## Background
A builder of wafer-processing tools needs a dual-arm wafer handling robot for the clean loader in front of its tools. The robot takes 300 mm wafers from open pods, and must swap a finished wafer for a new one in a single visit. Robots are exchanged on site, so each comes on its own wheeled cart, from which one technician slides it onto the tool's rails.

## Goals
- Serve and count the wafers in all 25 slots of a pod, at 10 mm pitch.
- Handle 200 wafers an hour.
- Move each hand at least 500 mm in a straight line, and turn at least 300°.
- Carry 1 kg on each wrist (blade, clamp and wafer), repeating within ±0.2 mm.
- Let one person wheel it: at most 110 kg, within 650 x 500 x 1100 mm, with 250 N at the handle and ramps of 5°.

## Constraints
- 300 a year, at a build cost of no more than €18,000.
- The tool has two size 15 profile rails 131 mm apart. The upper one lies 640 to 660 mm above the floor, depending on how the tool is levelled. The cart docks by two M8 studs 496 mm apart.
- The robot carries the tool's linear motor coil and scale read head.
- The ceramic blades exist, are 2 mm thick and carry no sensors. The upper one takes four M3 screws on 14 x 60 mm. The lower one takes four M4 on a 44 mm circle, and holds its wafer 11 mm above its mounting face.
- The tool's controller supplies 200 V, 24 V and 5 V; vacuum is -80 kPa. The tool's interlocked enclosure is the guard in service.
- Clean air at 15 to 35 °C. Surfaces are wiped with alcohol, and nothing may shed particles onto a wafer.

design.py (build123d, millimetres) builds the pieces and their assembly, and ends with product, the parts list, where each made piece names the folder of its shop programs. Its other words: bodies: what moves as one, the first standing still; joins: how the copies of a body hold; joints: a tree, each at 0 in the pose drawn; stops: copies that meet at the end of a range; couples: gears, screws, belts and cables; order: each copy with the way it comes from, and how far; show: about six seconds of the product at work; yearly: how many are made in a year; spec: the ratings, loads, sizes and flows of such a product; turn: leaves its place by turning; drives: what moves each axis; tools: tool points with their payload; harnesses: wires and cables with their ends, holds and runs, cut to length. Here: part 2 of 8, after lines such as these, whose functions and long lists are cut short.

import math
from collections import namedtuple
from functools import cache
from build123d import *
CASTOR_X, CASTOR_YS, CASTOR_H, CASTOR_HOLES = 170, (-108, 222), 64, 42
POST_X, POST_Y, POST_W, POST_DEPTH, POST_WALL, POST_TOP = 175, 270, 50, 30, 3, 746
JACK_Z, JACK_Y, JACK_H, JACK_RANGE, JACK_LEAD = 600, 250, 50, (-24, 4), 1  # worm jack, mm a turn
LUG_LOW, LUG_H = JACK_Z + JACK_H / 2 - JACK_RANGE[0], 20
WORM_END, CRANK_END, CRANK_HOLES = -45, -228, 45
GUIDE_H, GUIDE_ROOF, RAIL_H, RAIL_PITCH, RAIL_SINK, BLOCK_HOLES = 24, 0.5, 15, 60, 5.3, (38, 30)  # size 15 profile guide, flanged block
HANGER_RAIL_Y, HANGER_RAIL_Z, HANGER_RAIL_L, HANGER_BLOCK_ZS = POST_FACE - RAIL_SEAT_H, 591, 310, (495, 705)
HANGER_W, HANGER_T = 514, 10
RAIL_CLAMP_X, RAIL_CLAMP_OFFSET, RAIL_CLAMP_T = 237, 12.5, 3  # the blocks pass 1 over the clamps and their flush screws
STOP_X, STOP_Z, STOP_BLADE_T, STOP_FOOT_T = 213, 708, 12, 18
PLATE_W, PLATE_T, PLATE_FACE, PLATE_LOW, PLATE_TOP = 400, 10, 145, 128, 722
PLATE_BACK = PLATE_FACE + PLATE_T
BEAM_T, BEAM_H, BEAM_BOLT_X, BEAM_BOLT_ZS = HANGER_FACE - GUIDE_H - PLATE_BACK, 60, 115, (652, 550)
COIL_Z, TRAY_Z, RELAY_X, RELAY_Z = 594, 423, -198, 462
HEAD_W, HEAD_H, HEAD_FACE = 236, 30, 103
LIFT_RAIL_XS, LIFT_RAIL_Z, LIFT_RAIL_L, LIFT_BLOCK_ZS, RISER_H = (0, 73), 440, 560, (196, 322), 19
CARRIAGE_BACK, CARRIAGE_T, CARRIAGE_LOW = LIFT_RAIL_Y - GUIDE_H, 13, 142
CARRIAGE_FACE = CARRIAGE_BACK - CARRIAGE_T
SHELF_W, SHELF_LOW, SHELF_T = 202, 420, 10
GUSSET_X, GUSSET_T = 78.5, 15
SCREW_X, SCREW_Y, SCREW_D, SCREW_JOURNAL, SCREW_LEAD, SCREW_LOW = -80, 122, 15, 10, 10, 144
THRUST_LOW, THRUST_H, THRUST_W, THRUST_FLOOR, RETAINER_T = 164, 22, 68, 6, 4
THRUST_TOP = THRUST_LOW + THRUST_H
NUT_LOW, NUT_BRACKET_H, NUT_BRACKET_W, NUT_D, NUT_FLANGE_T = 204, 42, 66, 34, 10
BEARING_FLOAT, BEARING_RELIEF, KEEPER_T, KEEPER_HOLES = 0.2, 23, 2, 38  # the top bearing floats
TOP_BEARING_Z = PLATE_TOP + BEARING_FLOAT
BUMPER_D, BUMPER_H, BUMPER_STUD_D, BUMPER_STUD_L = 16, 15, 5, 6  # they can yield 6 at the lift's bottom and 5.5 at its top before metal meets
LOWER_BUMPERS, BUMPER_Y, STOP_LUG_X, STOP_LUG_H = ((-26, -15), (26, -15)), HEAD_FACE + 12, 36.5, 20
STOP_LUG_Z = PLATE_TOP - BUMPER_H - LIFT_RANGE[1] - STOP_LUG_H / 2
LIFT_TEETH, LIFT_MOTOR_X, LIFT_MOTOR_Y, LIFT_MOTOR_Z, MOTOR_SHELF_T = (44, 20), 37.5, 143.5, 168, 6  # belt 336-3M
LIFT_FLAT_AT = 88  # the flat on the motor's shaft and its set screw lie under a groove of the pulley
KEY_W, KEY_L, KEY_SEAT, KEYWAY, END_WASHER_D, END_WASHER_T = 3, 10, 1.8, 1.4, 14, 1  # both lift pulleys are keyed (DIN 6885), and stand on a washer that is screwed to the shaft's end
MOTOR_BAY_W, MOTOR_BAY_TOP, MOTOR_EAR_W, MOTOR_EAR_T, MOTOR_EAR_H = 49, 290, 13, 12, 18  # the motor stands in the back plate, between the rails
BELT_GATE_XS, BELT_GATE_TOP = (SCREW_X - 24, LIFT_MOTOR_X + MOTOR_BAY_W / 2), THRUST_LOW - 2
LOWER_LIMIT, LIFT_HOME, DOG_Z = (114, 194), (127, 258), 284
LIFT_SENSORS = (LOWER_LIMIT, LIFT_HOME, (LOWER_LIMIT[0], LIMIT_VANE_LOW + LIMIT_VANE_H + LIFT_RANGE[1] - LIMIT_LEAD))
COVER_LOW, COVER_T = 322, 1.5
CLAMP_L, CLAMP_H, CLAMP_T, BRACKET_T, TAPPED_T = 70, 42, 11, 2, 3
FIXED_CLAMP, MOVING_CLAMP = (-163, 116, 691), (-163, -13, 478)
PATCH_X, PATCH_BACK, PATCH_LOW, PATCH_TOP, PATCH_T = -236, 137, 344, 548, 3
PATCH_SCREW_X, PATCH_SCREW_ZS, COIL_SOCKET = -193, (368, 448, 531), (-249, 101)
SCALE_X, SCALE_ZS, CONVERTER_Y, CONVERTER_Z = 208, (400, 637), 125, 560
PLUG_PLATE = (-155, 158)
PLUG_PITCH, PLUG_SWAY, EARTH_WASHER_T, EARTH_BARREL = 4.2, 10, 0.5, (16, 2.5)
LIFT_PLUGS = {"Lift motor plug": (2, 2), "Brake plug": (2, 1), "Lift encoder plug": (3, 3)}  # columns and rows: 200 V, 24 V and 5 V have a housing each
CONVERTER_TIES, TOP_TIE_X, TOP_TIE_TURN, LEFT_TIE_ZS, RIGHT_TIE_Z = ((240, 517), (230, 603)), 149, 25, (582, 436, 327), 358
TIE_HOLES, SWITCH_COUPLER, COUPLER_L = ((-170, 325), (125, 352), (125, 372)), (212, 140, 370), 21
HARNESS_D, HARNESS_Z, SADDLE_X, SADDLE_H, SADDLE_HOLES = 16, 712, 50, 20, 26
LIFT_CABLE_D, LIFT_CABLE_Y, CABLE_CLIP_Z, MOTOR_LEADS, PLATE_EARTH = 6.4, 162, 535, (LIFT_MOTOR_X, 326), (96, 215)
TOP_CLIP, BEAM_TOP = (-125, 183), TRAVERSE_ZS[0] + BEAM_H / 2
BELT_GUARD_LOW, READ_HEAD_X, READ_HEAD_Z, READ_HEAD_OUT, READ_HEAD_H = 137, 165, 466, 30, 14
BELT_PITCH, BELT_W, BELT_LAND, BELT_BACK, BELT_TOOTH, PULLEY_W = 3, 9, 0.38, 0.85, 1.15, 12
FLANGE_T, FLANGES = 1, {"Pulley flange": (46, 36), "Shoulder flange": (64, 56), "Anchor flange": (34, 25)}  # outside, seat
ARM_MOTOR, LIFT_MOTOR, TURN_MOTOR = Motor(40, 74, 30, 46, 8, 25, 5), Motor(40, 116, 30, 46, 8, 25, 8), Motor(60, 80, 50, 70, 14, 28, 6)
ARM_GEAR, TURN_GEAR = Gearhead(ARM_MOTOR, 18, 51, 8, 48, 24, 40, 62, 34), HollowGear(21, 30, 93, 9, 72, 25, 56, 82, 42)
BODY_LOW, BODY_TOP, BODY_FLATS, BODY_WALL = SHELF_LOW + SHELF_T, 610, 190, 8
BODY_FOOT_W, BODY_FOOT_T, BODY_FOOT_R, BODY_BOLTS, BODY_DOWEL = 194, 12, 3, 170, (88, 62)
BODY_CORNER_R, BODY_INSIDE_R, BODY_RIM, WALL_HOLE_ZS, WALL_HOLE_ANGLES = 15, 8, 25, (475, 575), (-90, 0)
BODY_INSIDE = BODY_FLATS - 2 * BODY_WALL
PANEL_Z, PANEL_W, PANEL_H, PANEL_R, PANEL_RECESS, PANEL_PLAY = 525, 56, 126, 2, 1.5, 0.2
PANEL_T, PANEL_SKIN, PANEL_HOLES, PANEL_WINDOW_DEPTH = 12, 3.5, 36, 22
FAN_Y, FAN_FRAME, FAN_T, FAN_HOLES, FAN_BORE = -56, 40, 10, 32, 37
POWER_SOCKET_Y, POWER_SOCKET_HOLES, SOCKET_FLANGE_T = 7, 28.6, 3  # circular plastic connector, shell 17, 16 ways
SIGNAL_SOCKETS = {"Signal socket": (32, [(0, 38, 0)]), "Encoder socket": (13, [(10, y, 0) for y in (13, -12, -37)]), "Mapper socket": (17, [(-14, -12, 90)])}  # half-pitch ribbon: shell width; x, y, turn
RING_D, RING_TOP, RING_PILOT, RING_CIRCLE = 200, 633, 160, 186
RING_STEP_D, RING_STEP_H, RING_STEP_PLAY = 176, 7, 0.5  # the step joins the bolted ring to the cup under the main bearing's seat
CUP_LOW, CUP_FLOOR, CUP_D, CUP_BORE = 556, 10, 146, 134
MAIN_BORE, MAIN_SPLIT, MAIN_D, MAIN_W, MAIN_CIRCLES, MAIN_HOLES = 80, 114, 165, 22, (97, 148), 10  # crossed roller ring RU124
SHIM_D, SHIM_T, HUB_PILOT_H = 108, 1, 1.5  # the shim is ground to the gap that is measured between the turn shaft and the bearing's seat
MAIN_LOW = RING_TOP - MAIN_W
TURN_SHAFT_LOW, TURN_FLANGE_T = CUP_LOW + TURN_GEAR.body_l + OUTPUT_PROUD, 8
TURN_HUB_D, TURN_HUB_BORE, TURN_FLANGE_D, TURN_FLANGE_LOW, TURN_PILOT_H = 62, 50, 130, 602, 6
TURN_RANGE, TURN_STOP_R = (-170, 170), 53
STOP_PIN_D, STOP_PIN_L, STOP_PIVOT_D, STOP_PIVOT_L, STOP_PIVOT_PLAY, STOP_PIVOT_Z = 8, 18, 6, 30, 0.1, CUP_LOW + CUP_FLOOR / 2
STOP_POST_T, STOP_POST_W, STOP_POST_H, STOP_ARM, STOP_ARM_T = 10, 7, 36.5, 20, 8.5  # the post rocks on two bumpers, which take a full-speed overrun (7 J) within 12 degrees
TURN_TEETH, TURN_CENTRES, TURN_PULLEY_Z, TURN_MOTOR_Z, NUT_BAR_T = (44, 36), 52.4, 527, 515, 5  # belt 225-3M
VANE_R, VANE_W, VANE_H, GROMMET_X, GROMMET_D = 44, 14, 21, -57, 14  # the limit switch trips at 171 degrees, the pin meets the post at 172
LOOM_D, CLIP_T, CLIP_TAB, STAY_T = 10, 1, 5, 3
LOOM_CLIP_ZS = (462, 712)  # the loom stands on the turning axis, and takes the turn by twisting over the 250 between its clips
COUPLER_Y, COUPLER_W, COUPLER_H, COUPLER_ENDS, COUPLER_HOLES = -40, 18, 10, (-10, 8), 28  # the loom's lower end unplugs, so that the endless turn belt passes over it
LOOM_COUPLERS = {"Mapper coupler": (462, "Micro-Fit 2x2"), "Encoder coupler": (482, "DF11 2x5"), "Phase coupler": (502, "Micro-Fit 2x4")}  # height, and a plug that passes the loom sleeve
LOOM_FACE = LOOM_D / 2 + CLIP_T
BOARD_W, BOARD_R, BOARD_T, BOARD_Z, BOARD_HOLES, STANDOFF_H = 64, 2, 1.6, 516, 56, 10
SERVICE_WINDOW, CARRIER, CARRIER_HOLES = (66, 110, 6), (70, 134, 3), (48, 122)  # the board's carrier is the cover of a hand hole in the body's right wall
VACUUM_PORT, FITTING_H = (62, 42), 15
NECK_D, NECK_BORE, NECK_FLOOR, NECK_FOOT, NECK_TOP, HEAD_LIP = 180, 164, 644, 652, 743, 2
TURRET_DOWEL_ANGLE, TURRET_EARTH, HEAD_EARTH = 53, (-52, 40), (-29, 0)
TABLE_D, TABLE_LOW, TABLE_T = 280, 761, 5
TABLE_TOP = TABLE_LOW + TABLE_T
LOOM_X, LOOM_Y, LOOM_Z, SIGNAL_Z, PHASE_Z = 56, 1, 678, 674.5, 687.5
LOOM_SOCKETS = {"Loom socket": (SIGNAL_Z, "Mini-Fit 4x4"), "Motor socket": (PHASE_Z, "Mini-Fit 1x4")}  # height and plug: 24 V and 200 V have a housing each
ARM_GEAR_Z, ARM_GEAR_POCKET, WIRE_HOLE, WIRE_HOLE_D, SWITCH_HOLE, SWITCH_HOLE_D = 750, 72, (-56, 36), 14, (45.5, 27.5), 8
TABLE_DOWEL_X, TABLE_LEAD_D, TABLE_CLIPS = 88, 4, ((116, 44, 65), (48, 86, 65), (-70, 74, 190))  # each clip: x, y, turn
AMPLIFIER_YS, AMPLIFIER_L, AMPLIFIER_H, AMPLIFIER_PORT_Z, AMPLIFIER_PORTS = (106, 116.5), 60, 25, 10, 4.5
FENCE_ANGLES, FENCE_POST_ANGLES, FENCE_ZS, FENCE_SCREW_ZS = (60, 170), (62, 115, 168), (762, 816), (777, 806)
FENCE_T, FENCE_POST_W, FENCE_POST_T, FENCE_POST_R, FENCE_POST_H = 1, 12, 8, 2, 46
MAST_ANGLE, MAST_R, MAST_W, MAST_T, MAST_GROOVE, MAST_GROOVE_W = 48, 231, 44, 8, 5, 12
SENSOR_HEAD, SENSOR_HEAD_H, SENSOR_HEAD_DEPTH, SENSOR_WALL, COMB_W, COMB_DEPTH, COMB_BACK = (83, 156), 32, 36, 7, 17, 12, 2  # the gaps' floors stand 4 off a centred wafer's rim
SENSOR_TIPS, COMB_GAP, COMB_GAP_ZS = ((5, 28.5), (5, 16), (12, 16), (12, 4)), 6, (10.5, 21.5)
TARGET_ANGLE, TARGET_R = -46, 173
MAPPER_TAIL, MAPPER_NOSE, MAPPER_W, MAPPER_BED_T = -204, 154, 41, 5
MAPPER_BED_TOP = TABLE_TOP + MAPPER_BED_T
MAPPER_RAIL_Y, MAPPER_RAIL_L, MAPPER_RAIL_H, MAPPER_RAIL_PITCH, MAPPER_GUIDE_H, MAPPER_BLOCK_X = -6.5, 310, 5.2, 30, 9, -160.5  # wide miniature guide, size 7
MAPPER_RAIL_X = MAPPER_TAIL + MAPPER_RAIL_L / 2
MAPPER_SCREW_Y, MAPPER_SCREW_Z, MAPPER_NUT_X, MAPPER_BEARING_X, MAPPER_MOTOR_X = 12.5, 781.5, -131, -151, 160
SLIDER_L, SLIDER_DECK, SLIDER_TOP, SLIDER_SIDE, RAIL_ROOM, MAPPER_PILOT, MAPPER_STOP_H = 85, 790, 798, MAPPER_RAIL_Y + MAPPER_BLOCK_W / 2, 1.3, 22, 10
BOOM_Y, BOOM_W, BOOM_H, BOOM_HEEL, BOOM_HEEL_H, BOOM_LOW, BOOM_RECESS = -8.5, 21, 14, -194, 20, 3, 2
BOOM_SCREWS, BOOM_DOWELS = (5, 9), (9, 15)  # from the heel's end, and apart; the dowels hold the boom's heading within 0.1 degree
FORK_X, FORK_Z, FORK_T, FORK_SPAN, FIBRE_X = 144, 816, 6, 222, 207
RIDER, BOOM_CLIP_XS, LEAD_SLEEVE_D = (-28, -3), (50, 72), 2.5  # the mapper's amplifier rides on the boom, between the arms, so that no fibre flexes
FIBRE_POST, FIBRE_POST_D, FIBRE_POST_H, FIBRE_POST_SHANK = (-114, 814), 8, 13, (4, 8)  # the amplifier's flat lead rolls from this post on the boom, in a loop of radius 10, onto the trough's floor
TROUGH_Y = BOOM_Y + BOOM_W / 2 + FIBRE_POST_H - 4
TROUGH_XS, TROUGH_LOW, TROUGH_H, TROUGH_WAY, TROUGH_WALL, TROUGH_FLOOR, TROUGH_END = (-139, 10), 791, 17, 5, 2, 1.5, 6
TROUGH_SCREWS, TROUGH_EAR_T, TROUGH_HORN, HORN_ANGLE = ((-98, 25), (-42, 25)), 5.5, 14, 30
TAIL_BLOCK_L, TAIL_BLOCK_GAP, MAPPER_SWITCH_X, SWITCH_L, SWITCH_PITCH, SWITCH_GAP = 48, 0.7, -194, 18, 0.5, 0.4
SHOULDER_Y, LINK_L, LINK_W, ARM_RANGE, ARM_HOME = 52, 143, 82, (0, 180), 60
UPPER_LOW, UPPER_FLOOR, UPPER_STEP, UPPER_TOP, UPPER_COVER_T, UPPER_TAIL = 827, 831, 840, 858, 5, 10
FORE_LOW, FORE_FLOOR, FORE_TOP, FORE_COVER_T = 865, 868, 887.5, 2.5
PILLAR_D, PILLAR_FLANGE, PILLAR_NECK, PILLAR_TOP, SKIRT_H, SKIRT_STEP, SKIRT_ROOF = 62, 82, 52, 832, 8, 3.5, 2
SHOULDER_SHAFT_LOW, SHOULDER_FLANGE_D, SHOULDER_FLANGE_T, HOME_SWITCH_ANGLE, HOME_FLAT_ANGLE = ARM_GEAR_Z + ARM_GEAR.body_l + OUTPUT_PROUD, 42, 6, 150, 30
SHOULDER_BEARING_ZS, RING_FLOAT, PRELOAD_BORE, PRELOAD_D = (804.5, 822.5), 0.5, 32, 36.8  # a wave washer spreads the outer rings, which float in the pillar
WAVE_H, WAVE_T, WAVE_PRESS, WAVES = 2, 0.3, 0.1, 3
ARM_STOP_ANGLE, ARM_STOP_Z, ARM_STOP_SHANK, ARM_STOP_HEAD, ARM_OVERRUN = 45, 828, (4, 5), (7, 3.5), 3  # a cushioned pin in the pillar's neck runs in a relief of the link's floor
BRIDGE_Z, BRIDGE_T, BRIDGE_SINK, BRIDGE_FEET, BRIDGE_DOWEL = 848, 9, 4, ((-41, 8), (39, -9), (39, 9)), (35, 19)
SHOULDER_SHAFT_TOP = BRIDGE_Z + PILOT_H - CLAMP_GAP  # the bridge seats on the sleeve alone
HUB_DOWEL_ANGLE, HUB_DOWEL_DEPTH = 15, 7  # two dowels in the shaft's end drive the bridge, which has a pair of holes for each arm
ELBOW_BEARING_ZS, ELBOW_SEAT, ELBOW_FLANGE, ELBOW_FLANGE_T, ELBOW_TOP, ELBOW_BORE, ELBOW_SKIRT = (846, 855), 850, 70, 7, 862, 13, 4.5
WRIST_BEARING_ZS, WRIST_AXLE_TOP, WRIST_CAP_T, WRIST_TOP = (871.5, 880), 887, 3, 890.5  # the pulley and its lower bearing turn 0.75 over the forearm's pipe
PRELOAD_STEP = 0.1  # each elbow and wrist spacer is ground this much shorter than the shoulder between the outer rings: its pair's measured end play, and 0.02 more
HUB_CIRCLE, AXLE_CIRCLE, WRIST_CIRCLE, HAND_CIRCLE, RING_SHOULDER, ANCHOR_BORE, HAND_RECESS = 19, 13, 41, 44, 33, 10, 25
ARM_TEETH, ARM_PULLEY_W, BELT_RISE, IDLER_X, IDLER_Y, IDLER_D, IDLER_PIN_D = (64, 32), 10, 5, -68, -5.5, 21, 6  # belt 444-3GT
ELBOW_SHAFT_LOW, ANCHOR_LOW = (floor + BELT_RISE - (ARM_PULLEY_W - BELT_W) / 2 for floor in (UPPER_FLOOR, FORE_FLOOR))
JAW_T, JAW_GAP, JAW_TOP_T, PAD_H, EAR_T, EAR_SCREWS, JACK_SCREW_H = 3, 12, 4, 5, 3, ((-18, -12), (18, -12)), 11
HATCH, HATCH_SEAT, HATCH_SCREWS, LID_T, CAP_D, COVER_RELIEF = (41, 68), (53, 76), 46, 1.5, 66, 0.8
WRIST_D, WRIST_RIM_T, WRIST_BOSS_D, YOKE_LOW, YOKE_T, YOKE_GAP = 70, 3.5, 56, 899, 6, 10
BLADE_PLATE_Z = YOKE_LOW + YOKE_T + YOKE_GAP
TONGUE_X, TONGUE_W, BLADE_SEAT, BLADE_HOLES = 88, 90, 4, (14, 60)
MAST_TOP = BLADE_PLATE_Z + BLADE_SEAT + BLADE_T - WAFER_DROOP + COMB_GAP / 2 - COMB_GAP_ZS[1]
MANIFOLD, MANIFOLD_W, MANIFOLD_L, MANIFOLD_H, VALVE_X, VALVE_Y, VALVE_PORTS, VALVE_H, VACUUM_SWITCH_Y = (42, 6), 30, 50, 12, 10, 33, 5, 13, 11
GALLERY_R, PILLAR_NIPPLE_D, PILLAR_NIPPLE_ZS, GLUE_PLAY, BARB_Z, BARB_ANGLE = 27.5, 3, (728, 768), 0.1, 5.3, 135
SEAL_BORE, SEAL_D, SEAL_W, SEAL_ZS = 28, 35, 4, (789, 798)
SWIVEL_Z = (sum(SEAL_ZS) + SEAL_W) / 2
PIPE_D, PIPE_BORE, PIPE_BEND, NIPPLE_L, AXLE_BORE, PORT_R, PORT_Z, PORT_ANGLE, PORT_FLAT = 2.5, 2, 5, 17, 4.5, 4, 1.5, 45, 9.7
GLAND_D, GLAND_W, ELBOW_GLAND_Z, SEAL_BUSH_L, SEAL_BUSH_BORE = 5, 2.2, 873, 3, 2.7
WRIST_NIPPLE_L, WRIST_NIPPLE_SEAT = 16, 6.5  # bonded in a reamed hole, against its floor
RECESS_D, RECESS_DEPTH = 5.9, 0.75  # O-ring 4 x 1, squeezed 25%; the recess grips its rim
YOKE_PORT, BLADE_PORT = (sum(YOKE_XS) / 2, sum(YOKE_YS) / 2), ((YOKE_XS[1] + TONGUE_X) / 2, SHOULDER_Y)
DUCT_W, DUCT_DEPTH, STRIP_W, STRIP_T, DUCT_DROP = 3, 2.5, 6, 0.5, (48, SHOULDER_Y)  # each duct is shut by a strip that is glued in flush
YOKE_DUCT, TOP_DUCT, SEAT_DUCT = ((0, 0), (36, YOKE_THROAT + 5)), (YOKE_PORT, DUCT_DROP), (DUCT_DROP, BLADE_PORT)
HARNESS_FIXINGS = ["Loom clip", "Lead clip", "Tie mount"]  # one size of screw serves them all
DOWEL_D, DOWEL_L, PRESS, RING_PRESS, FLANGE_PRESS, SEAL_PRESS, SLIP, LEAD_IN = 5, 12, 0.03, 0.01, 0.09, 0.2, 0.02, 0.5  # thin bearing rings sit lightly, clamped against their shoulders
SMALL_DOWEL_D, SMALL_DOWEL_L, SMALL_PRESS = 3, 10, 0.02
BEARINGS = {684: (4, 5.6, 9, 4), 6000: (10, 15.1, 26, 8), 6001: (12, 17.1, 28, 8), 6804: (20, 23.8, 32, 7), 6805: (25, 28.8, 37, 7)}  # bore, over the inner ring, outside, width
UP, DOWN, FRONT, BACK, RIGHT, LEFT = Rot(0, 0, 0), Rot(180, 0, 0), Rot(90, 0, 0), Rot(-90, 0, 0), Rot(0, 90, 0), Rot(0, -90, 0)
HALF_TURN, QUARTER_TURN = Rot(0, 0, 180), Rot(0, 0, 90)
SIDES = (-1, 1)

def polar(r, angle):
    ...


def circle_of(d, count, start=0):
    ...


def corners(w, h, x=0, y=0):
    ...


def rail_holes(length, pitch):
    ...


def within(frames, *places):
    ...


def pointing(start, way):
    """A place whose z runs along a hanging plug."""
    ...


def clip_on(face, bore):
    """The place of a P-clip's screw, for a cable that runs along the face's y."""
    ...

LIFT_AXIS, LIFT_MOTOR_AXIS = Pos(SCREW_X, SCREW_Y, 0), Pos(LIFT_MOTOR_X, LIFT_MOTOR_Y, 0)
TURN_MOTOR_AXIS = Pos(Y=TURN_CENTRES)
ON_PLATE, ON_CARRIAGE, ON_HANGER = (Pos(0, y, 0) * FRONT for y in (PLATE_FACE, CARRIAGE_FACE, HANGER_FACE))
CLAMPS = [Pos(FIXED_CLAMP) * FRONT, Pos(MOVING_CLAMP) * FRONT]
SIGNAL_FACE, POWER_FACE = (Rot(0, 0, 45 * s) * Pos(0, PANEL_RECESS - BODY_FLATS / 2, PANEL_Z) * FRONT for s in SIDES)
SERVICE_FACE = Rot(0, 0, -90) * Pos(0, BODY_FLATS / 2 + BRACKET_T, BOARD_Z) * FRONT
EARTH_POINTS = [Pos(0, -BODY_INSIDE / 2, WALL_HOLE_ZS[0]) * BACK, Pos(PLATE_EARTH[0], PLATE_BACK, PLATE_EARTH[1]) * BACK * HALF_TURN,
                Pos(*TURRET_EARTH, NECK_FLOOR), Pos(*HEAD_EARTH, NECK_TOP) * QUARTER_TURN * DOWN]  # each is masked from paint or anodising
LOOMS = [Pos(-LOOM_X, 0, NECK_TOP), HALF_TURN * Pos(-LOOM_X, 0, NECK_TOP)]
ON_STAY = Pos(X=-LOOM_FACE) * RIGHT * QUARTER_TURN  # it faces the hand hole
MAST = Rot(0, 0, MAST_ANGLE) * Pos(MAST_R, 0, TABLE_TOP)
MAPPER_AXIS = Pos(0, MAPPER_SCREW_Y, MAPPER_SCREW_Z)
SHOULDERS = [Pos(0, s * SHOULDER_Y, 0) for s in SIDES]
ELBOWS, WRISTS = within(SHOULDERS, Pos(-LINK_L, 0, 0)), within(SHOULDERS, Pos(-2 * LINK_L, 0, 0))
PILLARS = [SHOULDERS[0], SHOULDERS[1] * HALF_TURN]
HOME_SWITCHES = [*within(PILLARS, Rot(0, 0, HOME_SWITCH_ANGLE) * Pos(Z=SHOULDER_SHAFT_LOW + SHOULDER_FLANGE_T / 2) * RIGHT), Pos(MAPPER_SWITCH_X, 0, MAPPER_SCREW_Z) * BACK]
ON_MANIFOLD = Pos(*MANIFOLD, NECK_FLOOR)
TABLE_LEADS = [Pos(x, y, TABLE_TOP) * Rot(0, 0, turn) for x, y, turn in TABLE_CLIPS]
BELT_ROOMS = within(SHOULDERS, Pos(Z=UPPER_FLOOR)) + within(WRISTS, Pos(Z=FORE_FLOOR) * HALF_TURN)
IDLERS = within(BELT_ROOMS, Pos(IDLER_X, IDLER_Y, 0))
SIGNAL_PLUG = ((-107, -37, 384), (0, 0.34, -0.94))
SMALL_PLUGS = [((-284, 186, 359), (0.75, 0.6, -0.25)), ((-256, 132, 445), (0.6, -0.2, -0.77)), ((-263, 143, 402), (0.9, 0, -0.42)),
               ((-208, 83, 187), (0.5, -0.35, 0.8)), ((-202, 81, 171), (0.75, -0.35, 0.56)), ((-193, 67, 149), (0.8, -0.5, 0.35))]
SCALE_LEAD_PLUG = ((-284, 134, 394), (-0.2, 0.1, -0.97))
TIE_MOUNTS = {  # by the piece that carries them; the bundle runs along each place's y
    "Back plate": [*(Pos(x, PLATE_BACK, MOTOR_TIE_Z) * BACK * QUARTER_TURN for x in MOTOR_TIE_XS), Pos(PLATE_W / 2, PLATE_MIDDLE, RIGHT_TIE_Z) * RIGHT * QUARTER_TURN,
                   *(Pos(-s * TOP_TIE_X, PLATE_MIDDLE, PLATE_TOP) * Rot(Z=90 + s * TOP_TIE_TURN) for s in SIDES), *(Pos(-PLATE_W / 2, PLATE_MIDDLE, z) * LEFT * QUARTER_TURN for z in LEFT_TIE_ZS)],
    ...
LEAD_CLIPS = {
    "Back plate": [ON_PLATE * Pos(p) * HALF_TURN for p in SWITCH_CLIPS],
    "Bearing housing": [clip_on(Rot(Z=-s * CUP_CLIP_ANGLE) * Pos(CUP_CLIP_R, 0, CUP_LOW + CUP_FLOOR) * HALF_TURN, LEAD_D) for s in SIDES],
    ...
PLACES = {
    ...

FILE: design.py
    "Bumper": [*(LIFT_AXIS * Pos(x, y, THRUST_TOP) for x, y in LOWER_BUMPERS), Pos(STOP_LUG_X, BUMPER_Y, PLATE_TOP) * DOWN,
               *(Pos(TURN_STOP_R, s * STOP_ARM, CUP_LOW + CUP_FLOOR + BUMPER_H) * DOWN for s in SIDES)],
    "Stop lug": [Pos(STOP_LUG_X, CARRIAGE_BACK, STOP_LUG_Z) * BACK],
    "Carriage": [Pos(0, CARRIAGE_BACK, CARRIAGE_LOW) * FRONT],
    "Left gusset": [Pos(-GUSSET_X, CARRIAGE_FACE, SHELF_LOW)],
    "Right gusset": [Pos(GUSSET_X, CARRIAGE_FACE, SHELF_LOW)],
    "Shelf": [Pos(Z=SHELF_LOW)],
    "Lift sensor": [ON_PLATE * Pos(p) for p in LIFT_SENSORS],
    "Lift dog": [Pos(0, CARRIAGE_BACK, DOG_Z)],
    "Screw cover": [Pos(-HEAD_W / 2, PLATE_FACE, COVER_LOW)],
    "Fixed cable bracket": [Pos(-HEAD_W / 2, FIXED_CLAMP[1] - CLAMP_T, FIXED_CLAMP[2])],
    "Moving cable bracket": [Pos(-SHELF_W / 2, MOVING_CLAMP[1] - CLAMP_T, MOVING_CLAMP[2])],
    "Cable clamp": CLAMPS,
    "Cable clamp back": CLAMPS,
    "Patch bracket": [Pos(PATCH_X, PATCH_BACK, PATCH_TOP)],
    "Patch spacer": [ON_PLATE * Pos(PATCH_SCREW_X, z) for z in PATCH_SCREW_ZS],
    "Coil socket": [Pos(*COIL_SOCKET, PATCH_TOP)],
    "Scale bracket": [Pos(SCALE_X, PLATE_FACE, SCALE_ZS[0])],
    "Scale converter": [Pos(SCALE_X, CONVERTER_Y, CONVERTER_Z)],
    "Scale plug": [Pos(SCALE_X + 11, CONVERTER_Y, CONVERTER_Z - 8) * FRONT],
    "Read head bracket": [Pos(READ_HEAD_X, PLATE_BACK, READ_HEAD_Z)],
    "Read head": [Pos(READ_HEAD_X, PLATE_BACK + READ_HEAD_OUT, READ_HEAD_Z + TAPPED_T)],
    "Harness clamp": [Pos(s * SADDLE_X, PLATE_BACK, HARNESS_Z) * BACK for s in SIDES],
    "Cable clip": [clip_on(Pos(-PLATE_W / 2, LIFT_CABLE_Y, CABLE_CLIP_Z) * LEFT * QUARTER_TURN, LIFT_CABLE_D), clip_on(Pos(*TOP_CLIP, BEAM_TOP) * QUARTER_TURN * HALF_TURN, LIFT_CABLE_D),
                   Pos(-BODY_INSIDE / 2, 0, WALL_HOLE_ZS[0]) * RIGHT],
    "Loom clip": [clip_on(face, LOOM_D) for face in (Pos(MOTOR_LEADS[0], PLATE_BACK, MOTOR_LEADS[1]) * BACK, ON_STAY * Pos(Y=LOOM_CLIP_ZS[0]) * HALF_TURN,
                                                     Pos(0, LOOM_FACE, LOOM_CLIP_ZS[1]) * FRONT)],
    "Plug plate": [ON_PLATE * Pos(PLUG_PLATE)],
    "Signal plug": [pointing(*SIGNAL_PLUG)],
    **{name: [pointing(*plug)] for name, plug in zip(LIFT_PLUGS, SMALL_PLUGS)},
    "Harness plug": [pointing(*plug) for plug in SMALL_PLUGS[3:]],
    "Scale lead plug": [pointing(*SCALE_LEAD_PLUG)],
    "Switch coupler": [Pos(SWITCH_COUPLER)],
    "Tie mount": sum(TIE_MOUNTS.values(), []),
    "Lead clip": sum(LEAD_CLIPS.values(), []),
    # body
    "Housing": [Pos(Z=BODY_LOW)],
    "Body washer": [Pos(x, y, BODY_LOW + BODY_FOOT_T) for x, y in corners(BODY_BOLTS, BODY_BOLTS)],
    "Body dowel": [Pos(s * BODY_DOWEL[0], s * BODY_DOWEL[1], BODY_LOW - DOWEL_L / 2) for s in SIDES],
    "Vacuum fitting": [Pos(*VACUUM_PORT, SHELF_LOW) * DOWN, Pos(*VACUUM_PORT, BODY_LOW), ON_MANIFOLD * Pos(Z=MANIFOLD_H / 2) * FRONT],
    "Board carrier": [SERVICE_FACE],
    "Board standoff": [SERVICE_FACE * Pos(p) for p in corners(BOARD_HOLES, BOARD_HOLES)],
    "Relay board": [SERVICE_FACE * Pos(Z=STANDOFF_H)],
    "Earth washer": EARTH_POINTS,
    "Earth terminal": within(EARTH_POINTS, Pos(Z=EARTH_WASHER_T)),
    "Fan": [Pos(0, FAN_Y, BODY_LOW)],
    "Signal panel": [SIGNAL_FACE],
    "Power panel": [POWER_FACE],
    "Power socket": [POWER_FACE * Pos(0, POWER_SOCKET_Y)],
    **{name: [SIGNAL_FACE * Pos(x, y) * Rot(0, 0, turn) for x, y, turn in spots] for name, (_, spots) in SIGNAL_SOCKETS.items()},
    "Bearing housing": [Pos(Z=CUP_LOW)],
    "Turn shaft": [Pos(Z=TURN_SHAFT_LOW)],
    "Main bearing shim": [Pos(Z=MAIN_LOW - SHIM_T)],
    "Turn stop pin": [Pos(-TURN_STOP_R, 0, MAIN_LOW - SHIM_T) * DOWN],
    "Turn stop post": [Pos(TURN_STOP_R, 0, STOP_PIVOT_Z)],
    "Turn stop pivot": [Pos(CUP_D / 2 - LEAD_IN, 0, STOP_PIVOT_Z) * LEFT],
    "Turn vane": [Pos(0, VANE_R, TURN_FLANGE_LOW)],
    "Turn sensor": [Pos(0, s * VANE_R, CUP_LOW + CUP_FLOOR) * QUARTER_TURN for s in (1, -1)],
    "Sensor grommet": [Pos(GROMMET_X, 0, CUP_LOW)],
    "Turn pulley": [Pos(Z=TURN_PULLEY_Z)],
    "Turn motor pulley": [TURN_MOTOR_AXIS * Pos(Z=TURN_PULLEY_Z)],
    "Turn belt": [Pos(Z=TURN_PULLEY_Z + (PULLEY_W - BELT_W) / 2)],
    "Turn motor bracket": [Pos(Z=TURN_MOTOR_Z)],
    "Nut bar": [TURN_MOTOR_AXIS * Pos(s * polar(TURN_MOTOR.circle / 2, 45)[0], 0, TURN_MOTOR_Z + MOTOR_SHELF_T) for s in SIDES],
    "Loom sleeve": [Pos(Z=TURN_SHAFT_LOW)],
    "Fixed loom stay": [Pos(-LOOM_FACE, 0, BODY_LOW)],
    **{name: [ON_STAY * Pos(COUPLER_Y, z)] for name, (z, _) in LOOM_COUPLERS.items()},
    "Turning loom stay": [Pos(0, LOOM_FACE + STAY_T, NECK_TOP)],
    # turret
    "Turret": [Pos(Z=RING_TOP)],
    "Turret head": [Pos(Z=NECK_TOP)],
    "Turret dowel": [Pos(*polar((NECK_D + NECK_BORE) / 4, TURRET_DOWEL_ANGLE), NECK_TOP + DOWEL_L - 4) * DOWN],
    "Manifold": [ON_MANIFOLD],
    "Manifold fitting": [ON_MANIFOLD * Pos(s * VALVE_X, 0, MANIFOLD_H / 2) * FRONT for s in SIDES],
    "Grip valve": [ON_MANIFOLD * Pos(s * VALVE_X, VALVE_Y, MANIFOLD_H) for s in SIDES],
    "Vacuum switch": [ON_MANIFOLD * Pos(s * VALVE_X, VACUUM_SWITCH_Y, MANIFOLD_H) for s in SIDES],
    "Table grommet": [Pos(*WIRE_HOLE, TABLE_LOW)],
    "Table dowel": [Pos(s * TABLE_DOWEL_X, 0, TABLE_TOP - 1 - DOWEL_L) for s in SIDES],
    "Table clip": [clip_on(face, TABLE_LEAD_D) for face in TABLE_LEADS],
    "Switch grommet": [Pos(s * SWITCH_HOLE[0], s * SWITCH_HOLE[1], TABLE_LOW) for s in SIDES],
    "Fibre amplifier": [Pos(*RIDER, SLIDER_TOP + BOOM_H), *(Pos(0, y, TABLE_TOP) for y in AMPLIFIER_YS)],
    "Home switch": [axis * Pos(Z=tip) for axis, tip in zip(HOME_SWITCHES, 2 * [SHOULDER_FLANGE_D / 2 + SWITCH_GAP] + [SLIDER_SIDE + SWITCH_GAP])],
    "Switch nut": [axis * Pos(Z=face) for axis, face in zip(HOME_SWITCHES, 2 * [PILLAR_D / 2] + [MAPPER_W / 2])],

    "Loom bracket": LOOMS,
    **{name: within(LOOMS, Pos(0, LOOM_Y, z - NECK_TOP) * BACK) for name, (z, _) in LOOM_SOCKETS.items()},
    "Turntable": [Pos(Z=TABLE_LOW)],
    "Fence": [Pos(Z=FENCE_ZS[0])],
    "Fence post": [Rot(0, 0, a) * Pos(TABLE_D / 2, 0, TABLE_TOP) for a in FENCE_POST_ANGLES],
    "Sensor mast": [MAST],
    "Mast cover": [MAST * Pos(-MAST_T / 2, 0, 0) * LEFT],
    "Sensor head": [Pos(*SENSOR_HEAD, MAST_TOP)],
    "Sensor head cover": [Pos(*SENSOR_HEAD, MAST_TOP) * Pos(Y=SENSOR_HEAD_DEPTH + FENCE_T) * FRONT],
    "Sensor comb": [Pos(*SENSOR_HEAD, MAST_TOP) * FRONT],
    "Sensor tip": [Pos(*SENSOR_HEAD, MAST_TOP) * FRONT * Pos(x, y, COMB_DEPTH) for x, y in SENSOR_TIPS],
    "Target bracket": [Rot(0, 0, TARGET_ANGLE) * Pos(TARGET_R, 0, TABLE_TOP)],
    # mapper
    "Mapper bed": [Pos(Z=TABLE_TOP)],
    "Mapper rail": [Pos(MAPPER_RAIL_X, MAPPER_RAIL_Y, MAPPER_BED_TOP) * QUARTER_TURN],
    "Mapper block": [Pos(MAPPER_BLOCK_X, MAPPER_RAIL_Y, MAPPER_BED_TOP) * QUARTER_TURN],
    "Mapper slider": [Pos(MAPPER_TAIL, 0, MAPPER_BED_TOP)],
    "Mapper tail block": [Pos(MAPPER_BEARING_X, MAPPER_SCREW_Y, MAPPER_BED_TOP)],
    "Mapper motor bracket": [Pos(MAPPER_NOSE, 0, MAPPER_BED_TOP)],
    "Mapper motor case": [MAPPER_AXIS * Pos(X=MAPPER_MOTOR_X) * LEFT],
    "Mapper screw": [MAPPER_AXIS * Pos(X=MAPPER_MOTOR_X) * LEFT],
    "Mapper nut": [MAPPER_AXIS * Pos(X=MAPPER_NUT_X) * LEFT],
    "Mapper boom": [Pos(BOOM_HEEL, BOOM_Y, SLIDER_TOP)],
    "Boom dowel": [Pos(BOOM_HEEL + BOOM_DOWELS[0], BOOM_Y + s * BOOM_DOWELS[1] / 2, SLIDER_TOP - SMALL_DOWEL_L / 2) for s in SIDES],
    "Fibre post": [Pos(FIBRE_POST[0], BOOM_Y + BOOM_W / 2, FIBRE_POST[1]) * BACK],
    "Fibre trough": [Pos(0, TROUGH_Y, TROUGH_LOW)],
    "Trough spacer": [Pos(x, y, TABLE_TOP) for x, y in TROUGH_SCREWS],
    "Mapper fork": [Pos(FORK_X, 0, FORK_Z)],
    "Fibre head": [Pos(FIBRE_X, s * FORK_SPAN / 2, FORK_Z + FORK_T / 2) for s in SIDES],
    "Mapper shield": [Pos(-85, -MAPPER_W / 2 - 2, TABLE_TOP)],
    # arms: the first copies belong to the front arm, which carries the upper blade
    "Shoulder pillar": within(PILLARS, Pos(Z=TABLE_LOW)),
    "Arm stop pin": within(PILLARS, Rot(0, 0, ARM_STOP_ANGLE) * Pos(PILLAR_NECK / 2, 0, ARM_STOP_Z) * RIGHT),
    "Pillar nipple": within(PILLARS, Pos(0, GALLERY_R, PILLAR_NIPPLE_ZS[0])),
    "Shaft seal": within(PILLARS, Pos(Z=SEAL_ZS[0] + SEAL_W) * DOWN, Pos(Z=SEAL_ZS[1])),
    "Lantern ring": within(PILLARS, Pos(Z=SWIVEL_Z)),
    "Barb elbow": within(SHOULDERS, Pos(Z=SHOULDER_SHAFT_TOP) * Rot(0, 0, BARB_ANGLE)),
    "Axle nipple": within(ELBOWS, Rot(0, 0, PORT_ANGLE) * Pos(PORT_R, 0, UPPER_FLOOR + PORT_Z) * RIGHT),
    "Wrist nipple": within(WRISTS, Pos(Z=WRIST_TOP + WRIST_NIPPLE_SEAT) * DOWN),
    "Forearm pipe": BELT_ROOMS[2:],
    "Swivel O-ring": within(ELBOWS, Pos(Z=ELBOW_GLAND_Z + GLAND_W / 2)) + within(WRISTS, Pos(Z=WRIST_AXLE_TOP - GLAND_W / 2)),
    "Seal bush": within(ELBOWS, Pos(Z=ELBOW_GLAND_Z) * DOWN) + within(WRISTS, Pos(Z=WRIST_AXLE_TOP - GLAND_W) * DOWN),
    "Gland nut": within(ELBOWS, Pos(Z=ELBOW_GLAND_Z + GLAND_W)),
    "Yoke O-ring": within(WRISTS[:1], Pos(Z=YOKE_LOW - RECESS_DEPTH / 2), Pos(*YOKE_PORT, BLADE_PLATE_Z - RECESS_DEPTH / 2)),
    "Blade O-ring": [face * Pos(Z=0.5 - RECESS_DEPTH) for face in (WRISTS[0] * Pos(*BLADE_PORT, BLADE_PLATE_Z + BLADE_SEAT), WRISTS[1] * Pos(Z=YOKE_LOW))],
    "Shoulder shaft": [pillar * Pos(Z=SHOULDER_SHAFT_LOW) * Rot(0, 0, HOME_SWITCH_ANGLE - HOME_FLAT_ANGLE + s * ARM_HOME) for s, pillar in zip(SIDES, PILLARS)],
    "Shoulder spacer": within(SHOULDERS, Pos(Z=SHOULDER_BEARING_ZS[1]) * DOWN),
    "Preload ring": within(SHOULDERS, Pos(Z=SHOULDER_BEARING_ZS[1] - WAVE_H) * DOWN),
    "Wave washer": within(SHOULDERS, Pos(Z=SHOULDER_BEARING_ZS[1] - WAVE_H / 2)),
    "Shoulder sleeve": within(SHOULDERS, Pos(Z=BRIDGE_Z) * DOWN),
    "Shoulder pulley": within(SHOULDERS, Pos(Z=ELBOW_SHAFT_LOW)),
    "Shoulder flange": within(SHOULDERS, Pos(Z=ELBOW_SHAFT_LOW) * DOWN, Pos(Z=ELBOW_SHAFT_LOW + ARM_PULLEY_W)),
    "Anchor flange": within(ELBOWS, Pos(Z=ANCHOR_LOW) * DOWN, Pos(Z=ANCHOR_LOW + ARM_PULLEY_W)),
    "Drive bridge": within(SHOULDERS, Pos(Z=BRIDGE_Z)),
    "Bridge dowel": within(SHOULDERS, *(Pos(BRIDGE_DOWEL[0], s * BRIDGE_DOWEL[1], BRIDGE_Z + BRIDGE_T - 1 - DOWEL_L) for s in SIDES)),
    "Upper link": within(SHOULDERS, Pos(Z=UPPER_LOW)),
    "Upper link cover": within(SHOULDERS, Pos(Z=UPPER_TOP)),
    "Shoulder cap": within(SHOULDERS, Pos(Z=UPPER_TOP + UPPER_COVER_T - LID_T)),
    "Hatch lid": within(SHOULDERS, Pos(IDLER_X, 0, UPPER_TOP + UPPER_COVER_T - LID_T)),
    "Elbow axle": within(ELBOWS, Pos(Z=UPPER_FLOOR)),
    "Elbow shaft": within(ELBOWS, Pos(Z=ELBOW_SHAFT_LOW)),
    "Elbow housing": within(ELBOWS, Pos(Z=ELBOW_BEARING_ZS[0])),
    "Elbow spacer": within(ELBOWS, Pos(Z=ELBOW_BEARING_ZS[1]) * DOWN),
    "Anchor pulley": within(ELBOWS, Pos(Z=ANCHOR_LOW)),
    "Forearm": within(ELBOWS, Pos(Z=FORE_LOW)),
    "Forearm cover": within(ELBOWS, Pos(Z=FORE_TOP)),
    "Wrist axle": within(WRISTS, Pos(Z=FORE_FLOOR)),
    "Wrist spacer": within(WRISTS, Pos(Z=WRIST_BEARING_ZS[1]) * DOWN),
    "Wrist cap": within(WRISTS, Pos(Z=WRIST_AXLE_TOP)),
    "Wrist pulley": within(WRISTS, Pos(Z=WRIST_BEARING_ZS[0])),
    "Arm belt": within(BELT_ROOMS, Pos(Z=BELT_RISE)),
    "Tensioner": IDLERS,
    "Tensioner top": within(IDLERS, Pos(Z=JAW_T + JAW_GAP)),
    "Idler pin": within(IDLERS, Pos(Z=JAW_T + JAW_GAP + JAW_TOP_T) * DOWN),
    "Idler hub": within(IDLERS, Pos(Z=JAW_T)),
    "Idler roller": within(IDLERS, Pos(Z=JAW_T)),
    "Upper wrist flange": [WRISTS[0] * Pos(Z=WRIST_TOP)],
    "Lower wrist flange": [WRISTS[1] * Pos(Z=WRIST_TOP)],
    "Yoke plate": [WRISTS[0] * Pos(Z=YOKE_LOW)],
    "Blade plate": [WRISTS[0] * Pos(Z=BLADE_PLATE_Z)],
    "Yoke duct strip": [WRISTS[0] * Pos(*YOKE_DUCT[0], YOKE_LOW + YOKE_T - STRIP_T)],
    "Top duct strip": [WRISTS[0] * Pos(*TOP_DUCT[0], BLADE_PLATE_Z + YOKE_T - STRIP_T)],
    "Seat duct strip": [WRISTS[0] * Pos(*SEAT_DUCT[0], BLADE_PLATE_Z)],
}
HUB_DOWEL_MOUTHS = [Pos(x, y, SHOULDER_SHAFT_TOP - SHOULDER_SHAFT_LOW) for x, y in circle_of(HUB_CIRCLE, 2, HUB_DOWEL_ANGLE)]
PLACES["Hub dowel"] = within(PLACES["Shoulder shaft"], *within(HUB_DOWEL_MOUTHS, Pos(Z=-HUB_DOWEL_DEPTH)))
RINGS, MOTOR_PARTS, GEAR_PARTS = ("inner ring", "outer ring"), ("case", "shaft"), ("case", "input", "output")
for unit, parts, places in (
    ("Thrust bearing", RINGS, [LIFT_AXIS * Pos(Z=THRUST_TOP - k * BEARINGS[6001][3]) for k in (2, 1)]),
    ("Top bearing", RINGS, [LIFT_AXIS * Pos(Z=TOP_BEARING_Z)]),
    ("Main bearing", RINGS, [Pos(Z=MAIN_LOW)]),
    ("Mapper bearing", RINGS, [MAPPER_AXIS * Pos(X=MAPPER_BEARING_X) * LEFT]),
    ("Shoulder bearing", RINGS, within(SHOULDERS, *(Pos(Z=z) for z in SHOULDER_BEARING_ZS))),
    ("Elbow bearing", RINGS, within(ELBOWS, *(Pos(Z=z) for z in ELBOW_BEARING_ZS))),
    ("Wrist bearing", RINGS, within(WRISTS, *(Pos(Z=z) for z in WRIST_BEARING_ZS))),
    ("Turn gear", GEAR_PARTS, [Pos(Z=CUP_LOW)]),
    ("Turn motor", MOTOR_PARTS, [TURN_MOTOR_AXIS * Pos(Z=TURN_MOTOR_Z)]),
    ("Arm gear", GEAR_PARTS, within(SHOULDERS, Pos(Z=ARM_GEAR_Z))),
    ("Arm motor", MOTOR_PARTS, within(SHOULDERS, Pos(Z=ARM_GEAR_Z - ARM_GEAR.flange_t - ARM_GEAR.adaptor))),
):
    PLACES.update({f"{unit} {part}": places for part in parts})
PLACES["Arm motor case"] = [place * way for place, way in zip(PLACES["Arm motor case"], (UP, HALF_TURN))]  # each one's leads face a window
for unit, axes, (low, high) in (("Elbow bearing", ELBOWS, ELBOW_BEARING_ZS), ("Wrist bearing", WRISTS, WRIST_BEARING_ZS)):  # clamped together, back to back
    PLACES[f"{unit} inner ring"] = within(axes, Pos(Z=low + PRELOAD_STEP), Pos(Z=high))

# ---------------------------------------------------------------- screws

Screws = namedtuple("Screws", "standard kind d length seats sunk through into bright grip")


def screws(standard, faces, pattern, through, into, sunk=0, bright=False, grip=0):
    """A pattern of screws on each face (z out of the work); they pass the pieces `through`, grip in `into`, and sit `sunk` below the face.
    A bought unit's tapped hole begins `grip` below the face."""
    kind, size = standard.split(" M")
    d, length = map(float, size.split("x"))
    return Screws(standard, kind, d, length, [face * Pos(x, y, -sunk) for face in faces for x, y in pattern], sunk, through, into, bright, grip)


def on(piece, x=0, y=0, z=0, way=UP):
    return within(PLACES[piece], Pos(x, y, z) * way)


def spots_of(piece):
    return [(place.position.X, place.position.Y) for place in PLACES[piece]]


def behind(y, points):
    return [Pos(x, y, z) * BACK for x, z in points]


ONE = [(0, 0)]
BLOCK_PATTERN = corners(*BLOCK_HOLES)
HEAD_SCREWS = [polar((NECK_D + NECK_BORE) / 4, a + s * da) for a in (90, 270) for da in (30, 44) for s in SIDES]
# Set screws, jack screws, the mapper's ball nut and the screws of drives, rails and links are set with medium-strength thread locker, the gland nuts with low-strength
SCREWS = {
    # cart and hanger
    "Castor screw": screws("ISO7380 M5x8", on("Castor plate", z=-2.5, way=DOWN), corners(CASTOR_HOLES, CASTOR_HOLES), ["Castor plate"], ["Castor pad"], bright=True),
    "Jack screw": screws("ISO4762 M5x14", on("Jack case", z=6 - JACK_H / 2), corners(64, 40, 0, 10), ["Jack case"], ["Jack shelf"]),
    "Crank bearing screw": screws("ISO4762 M6x18", on("Crank bearing case", z=5.5), circle_of(CRANK_HOLES, 2), ["Crank bearing case"], ["Rivet nut"], bright=True, grip=9.5),
    "Sleeve set screw": screws("ISO4026 M4x5", on("Crank sleeve", x=10, way=RIGHT), [(-8, 0), (8, 0)], [], ["Crank sleeve"], 0.5),
    "Hanger rail screw": screws("ISO4762 M4x20", on("Hanger rail", z=RAIL_H), rail_holes(HANGER_RAIL_L, RAIL_PITCH), ["Hanger rail"], ["Rail pad", "Post"], RAIL_SINK),
    "Hanger block screw": screws("ISO4762 M5x12", on("Hanger block", z=GUIDE_H + HANGER_T), BLOCK_PATTERN, ["Hanger upright"], ["Hanger block"], 5.5, grip=HANGER_T),
    "Upper hanger screw": screws("ISO7380 M5x18", [ON_HANGER], [(s * POST_X + dx, z) for s in SIDES for dx, z in ((-16, 738), (16, 738), (0, 705))], ["Upper hanger"], ["Hanger upright"], bright=True),
    "Lower hanger screw": screws("ISO7380 M5x18", [ON_HANGER], corners(2 * POST_X, 34, 0, 477), ["Lower hanger"], ["Hanger upright"], bright=True),
    "Lug screw": screws("ISO4762 M6x16", [ON_HANGER], [(s * 16, LUG_LOW + LUG_H / 2) for s in SIDES], ["Upper hanger"], ["Jack lug"], 6.5),
    "Traverse rail screw": screws("ISO4762 M4x16", on("Traverse rail", z=RAIL_H), rail_holes(HANGER_W, RAIL_PITCH), ["Traverse rail"], ["Upper hanger", "Lower hanger"], RAIL_SINK, True),
    "Rail clamp screw": screws("ISO10642 M3x10", on("Rail clamp", z=RAIL_CLAMP_T), circle_of(26, 2), ["Rail clamp"], ["Upper hanger", "Lower hanger"], bright=True),
    "Stop screw": screws("ISO4762 M6x20", [ON_HANGER * Pos(Z=STOP_FOOT_T)], corners(2 * (STOP_X + 26), 20, 0, STOP_Z), ["Left stop", "Right stop"], ["Upper hanger"], 6.5, True),
    # lift
    "Traverse block screw": screws("ISO4762 M5x30", on("Traverse block", z=GUIDE_H + BEAM_T), BLOCK_PATTERN, ["Upper beam", "Lower beam"], ["Traverse block"], 5.5, grip=BEAM_T),
    "Beam bolt": screws("ISO4762 M6x20", [ON_PLATE], [(s * x, z) for z in BEAM_BOLT_ZS for x in (36, BEAM_BOLT_X) for s in SIDES], ["Back plate"], ["Upper beam", "Lower beam"], 6.5),
    "Coil screw": screws("ISO4762 M5x12", [ON_PLATE], corners(72, 30, 0, COIL_Z), ["Back plate"], ["Traverse coil"], 5.5, grip=PLATE_T),
    "Tray screw": screws("ISO7380 M4x8", behind(PLATE_BACK + BRACKET_T, [(x, TRAY_Z + 14) for x in (-160, -40, 40, 160)]), ONE, ["Cable tray"], ["Back plate"]),
    "Relay bracket screw": screws("ISO7380 M3x8", behind(PLATE_BACK + TAPPED_T, [(RELAY_X + dx, RELAY_Z + 14) for dx in (6, 14)]), ONE, ["Relay bracket"], ["Back plate"]),
    "Relay socket screw": screws("ISO7045 M3x5", on("Relay socket", z=2), circle_of(22, 2), ["Relay socket"], ["Relay bracket"], bright=True),
    "Lift rail screw": screws("ISO4762 M4x35", on("Lift rail", z=RAIL_H), rail_holes(LIFT_RAIL_L, RAIL_PITCH), ["Lift rail", "Rail riser"], ["Back plate"], RAIL_SINK),
    "Lift block screw": screws("ISO4762 M5x16", on("Lift block", z=GUIDE_H + CARRIAGE_T), BLOCK_PATTERN, ["Carriage"], ["Lift block"], 5.5, grip=CARRIAGE_T),
    "Head block screw": screws("ISO4762 M6x25", behind(PLATE_BACK, [(x, PLATE_TOP + HEAD_H / 2) for x in (-106, -20, 20, 106)]), ONE, ["Back plate"], ["Head block"]),
    "Thrust block screw": screws("ISO4762 M6x20", behind(PLATE_BACK, [(SCREW_X + s * 27.5, THRUST_LOW + 13) for s in SIDES]), ONE, ["Back plate"], ["Thrust block"]),
    "Motor bracket screw": screws("ISO4762 M6x20", on("Motor bracket", 0, MOTOR_EAR_T, MOTOR_EAR_H - 7, BACK), circle_of(MOTOR_BAY_W + MOTOR_EAR_W, 2), ["Motor bracket"], ["Back plate"]),
    "Retainer screw": screws("ISO4762 M3x10", on("Thrust retainer", z=RETAINER_T), circle_of(36, 4, 45), ["Thrust retainer"], ["Thrust block"]),
    "Keeper screw": screws("ISO4762 M3x8", on("Bearing keeper", z=KEEPER_T), circle_of(KEEPER_HOLES, 2), ["Bearing keeper"], ["Head block"]),
    "Belt guard screw": screws("ISO7380 M4x8", behind(PLATE_BACK + COVER_T, [(x + s * 7, BELT_GUARD_LOW + 12) for s, x in zip(SIDES, BELT_GATE_XS)]), ONE, ["Belt guard"], ["Back plate"]),
    "Lift motor screw": screws("ISO4762 M4x12", on("Lift motor case", z=MOTOR_SHELF_T), circle_of(LIFT_MOTOR.circle, 4, 45), [], ["Lift motor case"], grip=MOTOR_SHELF_T),
    "Screw pulley set screw": screws("ISO4026 M4x8", on("Screw pulley", 0, 21, PULLEY_W / 2, BACK), ONE, [], ["Screw pulley"], 8.5),
    "Motor pulley set screw": screws("ISO4026 M3x4", on("Motor pulley", z=PULLEY_W / 2, way=Rot(Z=LIFT_FLAT_AT) * Pos(X=9.5) * RIGHT), ONE, [], ["Motor pulley"], 2),
    "Shaft end screw": screws("ISO7380 M3x8", on("End washer", z=END_WASHER_T), ONE, [], ["Ball screw", "Lift motor shaft"], bright=True, grip=END_WASHER_T + FLANGE_T),
    "Ball nut screw": screws("ISO4762 M5x20", on("Ball nut", z=NUT_BRACKET_H + NUT_FLANGE_T), [polar(22.5, a) for a in (30, 150, 210, 330)], ["Ball nut"], ["Nut bracket"]),
    "Nut bracket screw": screws("ISO4762 M5x20", [ON_CARRIAGE], corners(54, 16, SCREW_X, NUT_LOW + 17), ["Carriage"], ["Nut bracket"], 5.5),
    "Stop lug screw": screws("ISO4762 M4x16", [ON_CARRIAGE], [(STOP_LUG_X, STOP_LUG_Z + s * 5) for s in SIDES], ["Carriage"], ["Stop lug"], 5),
    "Gusset screw": screws("ISO4762 M6x20", behind(CARRIAGE_BACK, [(s * GUSSET_X, z) for s in SIDES for z in (230, 315, 405)]), ONE, ["Carriage"], ["Left gusset", "Right gusset"], 6.5),
    "Shelf screw": screws("ISO4762 M6x16", on("Shelf", z=SHELF_T), [(s * GUSSET_X, y) for s in SIDES for y in (-62, 0, 62)], ["Shelf"], ["Left gusset", "Right gusset"], 6.5),
    "Lift sensor screw": screws("ISO7045 M3x8", on("Lift sensor", z=3), circle_of(19, 2, 90), ["Lift sensor"], ["Back plate"], bright=True),
    "Dog screw": screws("ISO7380 M3x16", behind(CARRIAGE_BACK + BRACKET_T, corners(30, 10, 45, DOG_Z)), ONE, ["Lift dog"], ["Carriage"], bright=True),
    "Screw cover screw": screws("ISO7380 M3x8", [ON_PLATE * Pos(Z=COVER_T)], [(-HEAD_W / 2 - 9, z) for z in (340, 490, 640)], ["Screw cover"], ["Back plate"]),
    "Fixed bracket screw": screws("ISO7380 M4x10", [Pos(-HEAD_W / 2 - TAPPED_T, y, PLATE_TOP + 23) * LEFT for y in (115, 124)], ONE, ["Fixed cable bracket"], ["Head block"]),
    "Moving bracket screw": screws("ISO7380 M4x10", [Pos(-SHELF_W / 2 - TAPPED_T, y, SHELF_LOW + SHELF_T / 2) * LEFT for y in (-10, 28)], ONE, ["Moving cable bracket"], ["Shelf"]),
    "Cable clamp screw": screws("ISO4762 M3x25", on("Cable clamp", z=-CLAMP_T, way=DOWN), corners(60, 30), ["Cable clamp back", "Cable clamp"], ["Fixed cable bracket", "Moving cable bracket"]),
    "Patch screw": screws("ISO4762 M4x18", [Pos(0, PATCH_BACK - PATCH_T, 0) * FRONT], [(PATCH_SCREW_X, z) for z in PATCH_SCREW_ZS], ["Patch bracket", "Patch spacer"], ["Back plate"]),
    "Coil socket screw": screws("ISO7045 M3x6", on("Coil socket", z=SOCKET_FLANGE_T), corners(24.6, 24.6), ["Coil socket"], ["Patch bracket"]),
    "Scale bracket screw": screws("ISO7380 M3x8", [ON_PLATE * Pos(Z=COVER_T)], [(SCALE_X - 15, z) for z in (415, 500, 622)], ["Scale bracket"], ["Back plate"]),
    "Converter screw": screws("ISO7380 M3x6", within(on("Scale converter", -COVER_T, 8, 0, LEFT), *(Pos(p) for p in circle_of(84, 2))) + within(TIE_MOUNTS["Scale converter"], Pos(Z=COVER_T)), ONE,
                              ["Scale bracket"], ["Scale converter"], grip=COVER_T),
    "Scale plug screw": screws("ISO7045 M3x16", on("Scale plug", z=12), circle_of(22, 2, 90), ["Scale plug"], ["Scale converter"], bright=True, grip=12),
    "Read head bracket screw": screws("ISO7380 M3x8", behind(PLATE_BACK + TAPPED_T, [(READ_HEAD_X + s * 12, READ_HEAD_Z + 22) for s in SIDES]), ONE, ["Read head bracket"], ["Back plate"]),
    "Read head screw": screws("ISO4762 M3x18", on("Read head", z=READ_HEAD_H), circle_of(26, 2), ["Read head"], ["Read head bracket"], bright=True),
    "Harness clamp screw": screws("ISO4762 M4x25", on("Harness clamp", z=SADDLE_H), circle_of(SADDLE_HOLES, 2, 90), ["Harness clamp"], ["Back plate"]),
    "Cable clip screw": screws("ISO7380 M4x8", on("Cable clip", z=CLIP_T), ONE, ["Cable clip"], ["Lower beam", "Upper beam", "Housing"]),
    "Loom clip screw": screws("ISO7380 M3x6", on("Loom clip", z=CLIP_T) + on("Lead clip", z=CLIP_T) + on("Tie mount", z=COVER_T)[:-len(CONVERTER_TIES)], ONE, HARNESS_FIXINGS,
                              ["Fixed loom stay", "Turning loom stay", "Upper beam", "Shelf", *LEAD_CLIPS]),

    "Plug plate screw": screws("ISO7380 M3x6", on("Plug plate", z=COVER_T), [(-31, -8), (-31, 8)], ["Plug plate"], ["Back plate"], bright=True),
    # body
    "Body bolt": screws("ISO4762 M8x22", on("Body washer", z=1.6), ONE, ["Housing"], ["Shelf"]),
    "Fan screw": screws("ISO4762 M3x16", on("Fan", z=FAN_T), corners(FAN_HOLES, FAN_HOLES), ["Fan"], ["Shelf"]),
    "Panel screw": screws("ISO4762 M4x18", within([SIGNAL_FACE, POWER_FACE], Pos(0, BODY_TOP - PANEL_Z, -PANEL_T / 2) * BACK), circle_of(PANEL_HOLES, 2), ["Housing"], ["Signal panel", "Power panel"], RING_STEP_H + 5),
    "Carrier screw": screws("ISO7380 M4x10", on("Board carrier", way=DOWN), corners(*CARRIER_HOLES), ["Board carrier"], ["Housing"]),
    "Board screw": screws("ISO7045 M3x6", on("Relay board", z=BOARD_T), corners(BOARD_HOLES, BOARD_HOLES), [], ["Board standoff"], bright=True),
    "Earth screw": screws("ISO7380 M4x8", on("Earth terminal", z=1), ONE, ["Earth terminal"], ["Housing", "Back plate", "Turret", "Turret head"], bright=True),
    "Power socket screw": screws("ISO7045 M3x8", on("Power socket", z=SOCKET_FLANGE_T), corners(POWER_SOCKET_HOLES, POWER_SOCKET_HOLES), ["Power socket"], ["Power panel"]),
    **{f"{name} screw": screws("ISO7045 M2.5x5", on(name, z=1.5), circle_of(w + 8, 2), [name], ["Signal panel"]) for name, (w, _) in SIGNAL_SOCKETS.items()},
    "Ring screw": screws("ISO4762 M5x25", [Pos(Z=RING_TOP)], circle_of(RING_CIRCLE, 8, 22.5), ["Bearing housing"], ["Housing"], 6),
    "Main bearing screw": screws("ISO4762 M5x25", [Pos(Z=RING_TOP)], circle_of(MAIN_CIRCLES[1], MAIN_HOLES), ["Main bearing outer ring"], ["Bearing housing"], 5.5),
    "Turn gear screw": screws("ISO4762 M5x18", on("Turn gear case", z=-TURN_GEAR.flange_t, way=DOWN), circle_of(TURN_GEAR.circle, 8, 22.5), ["Turn gear case"], ["Bearing housing"]),
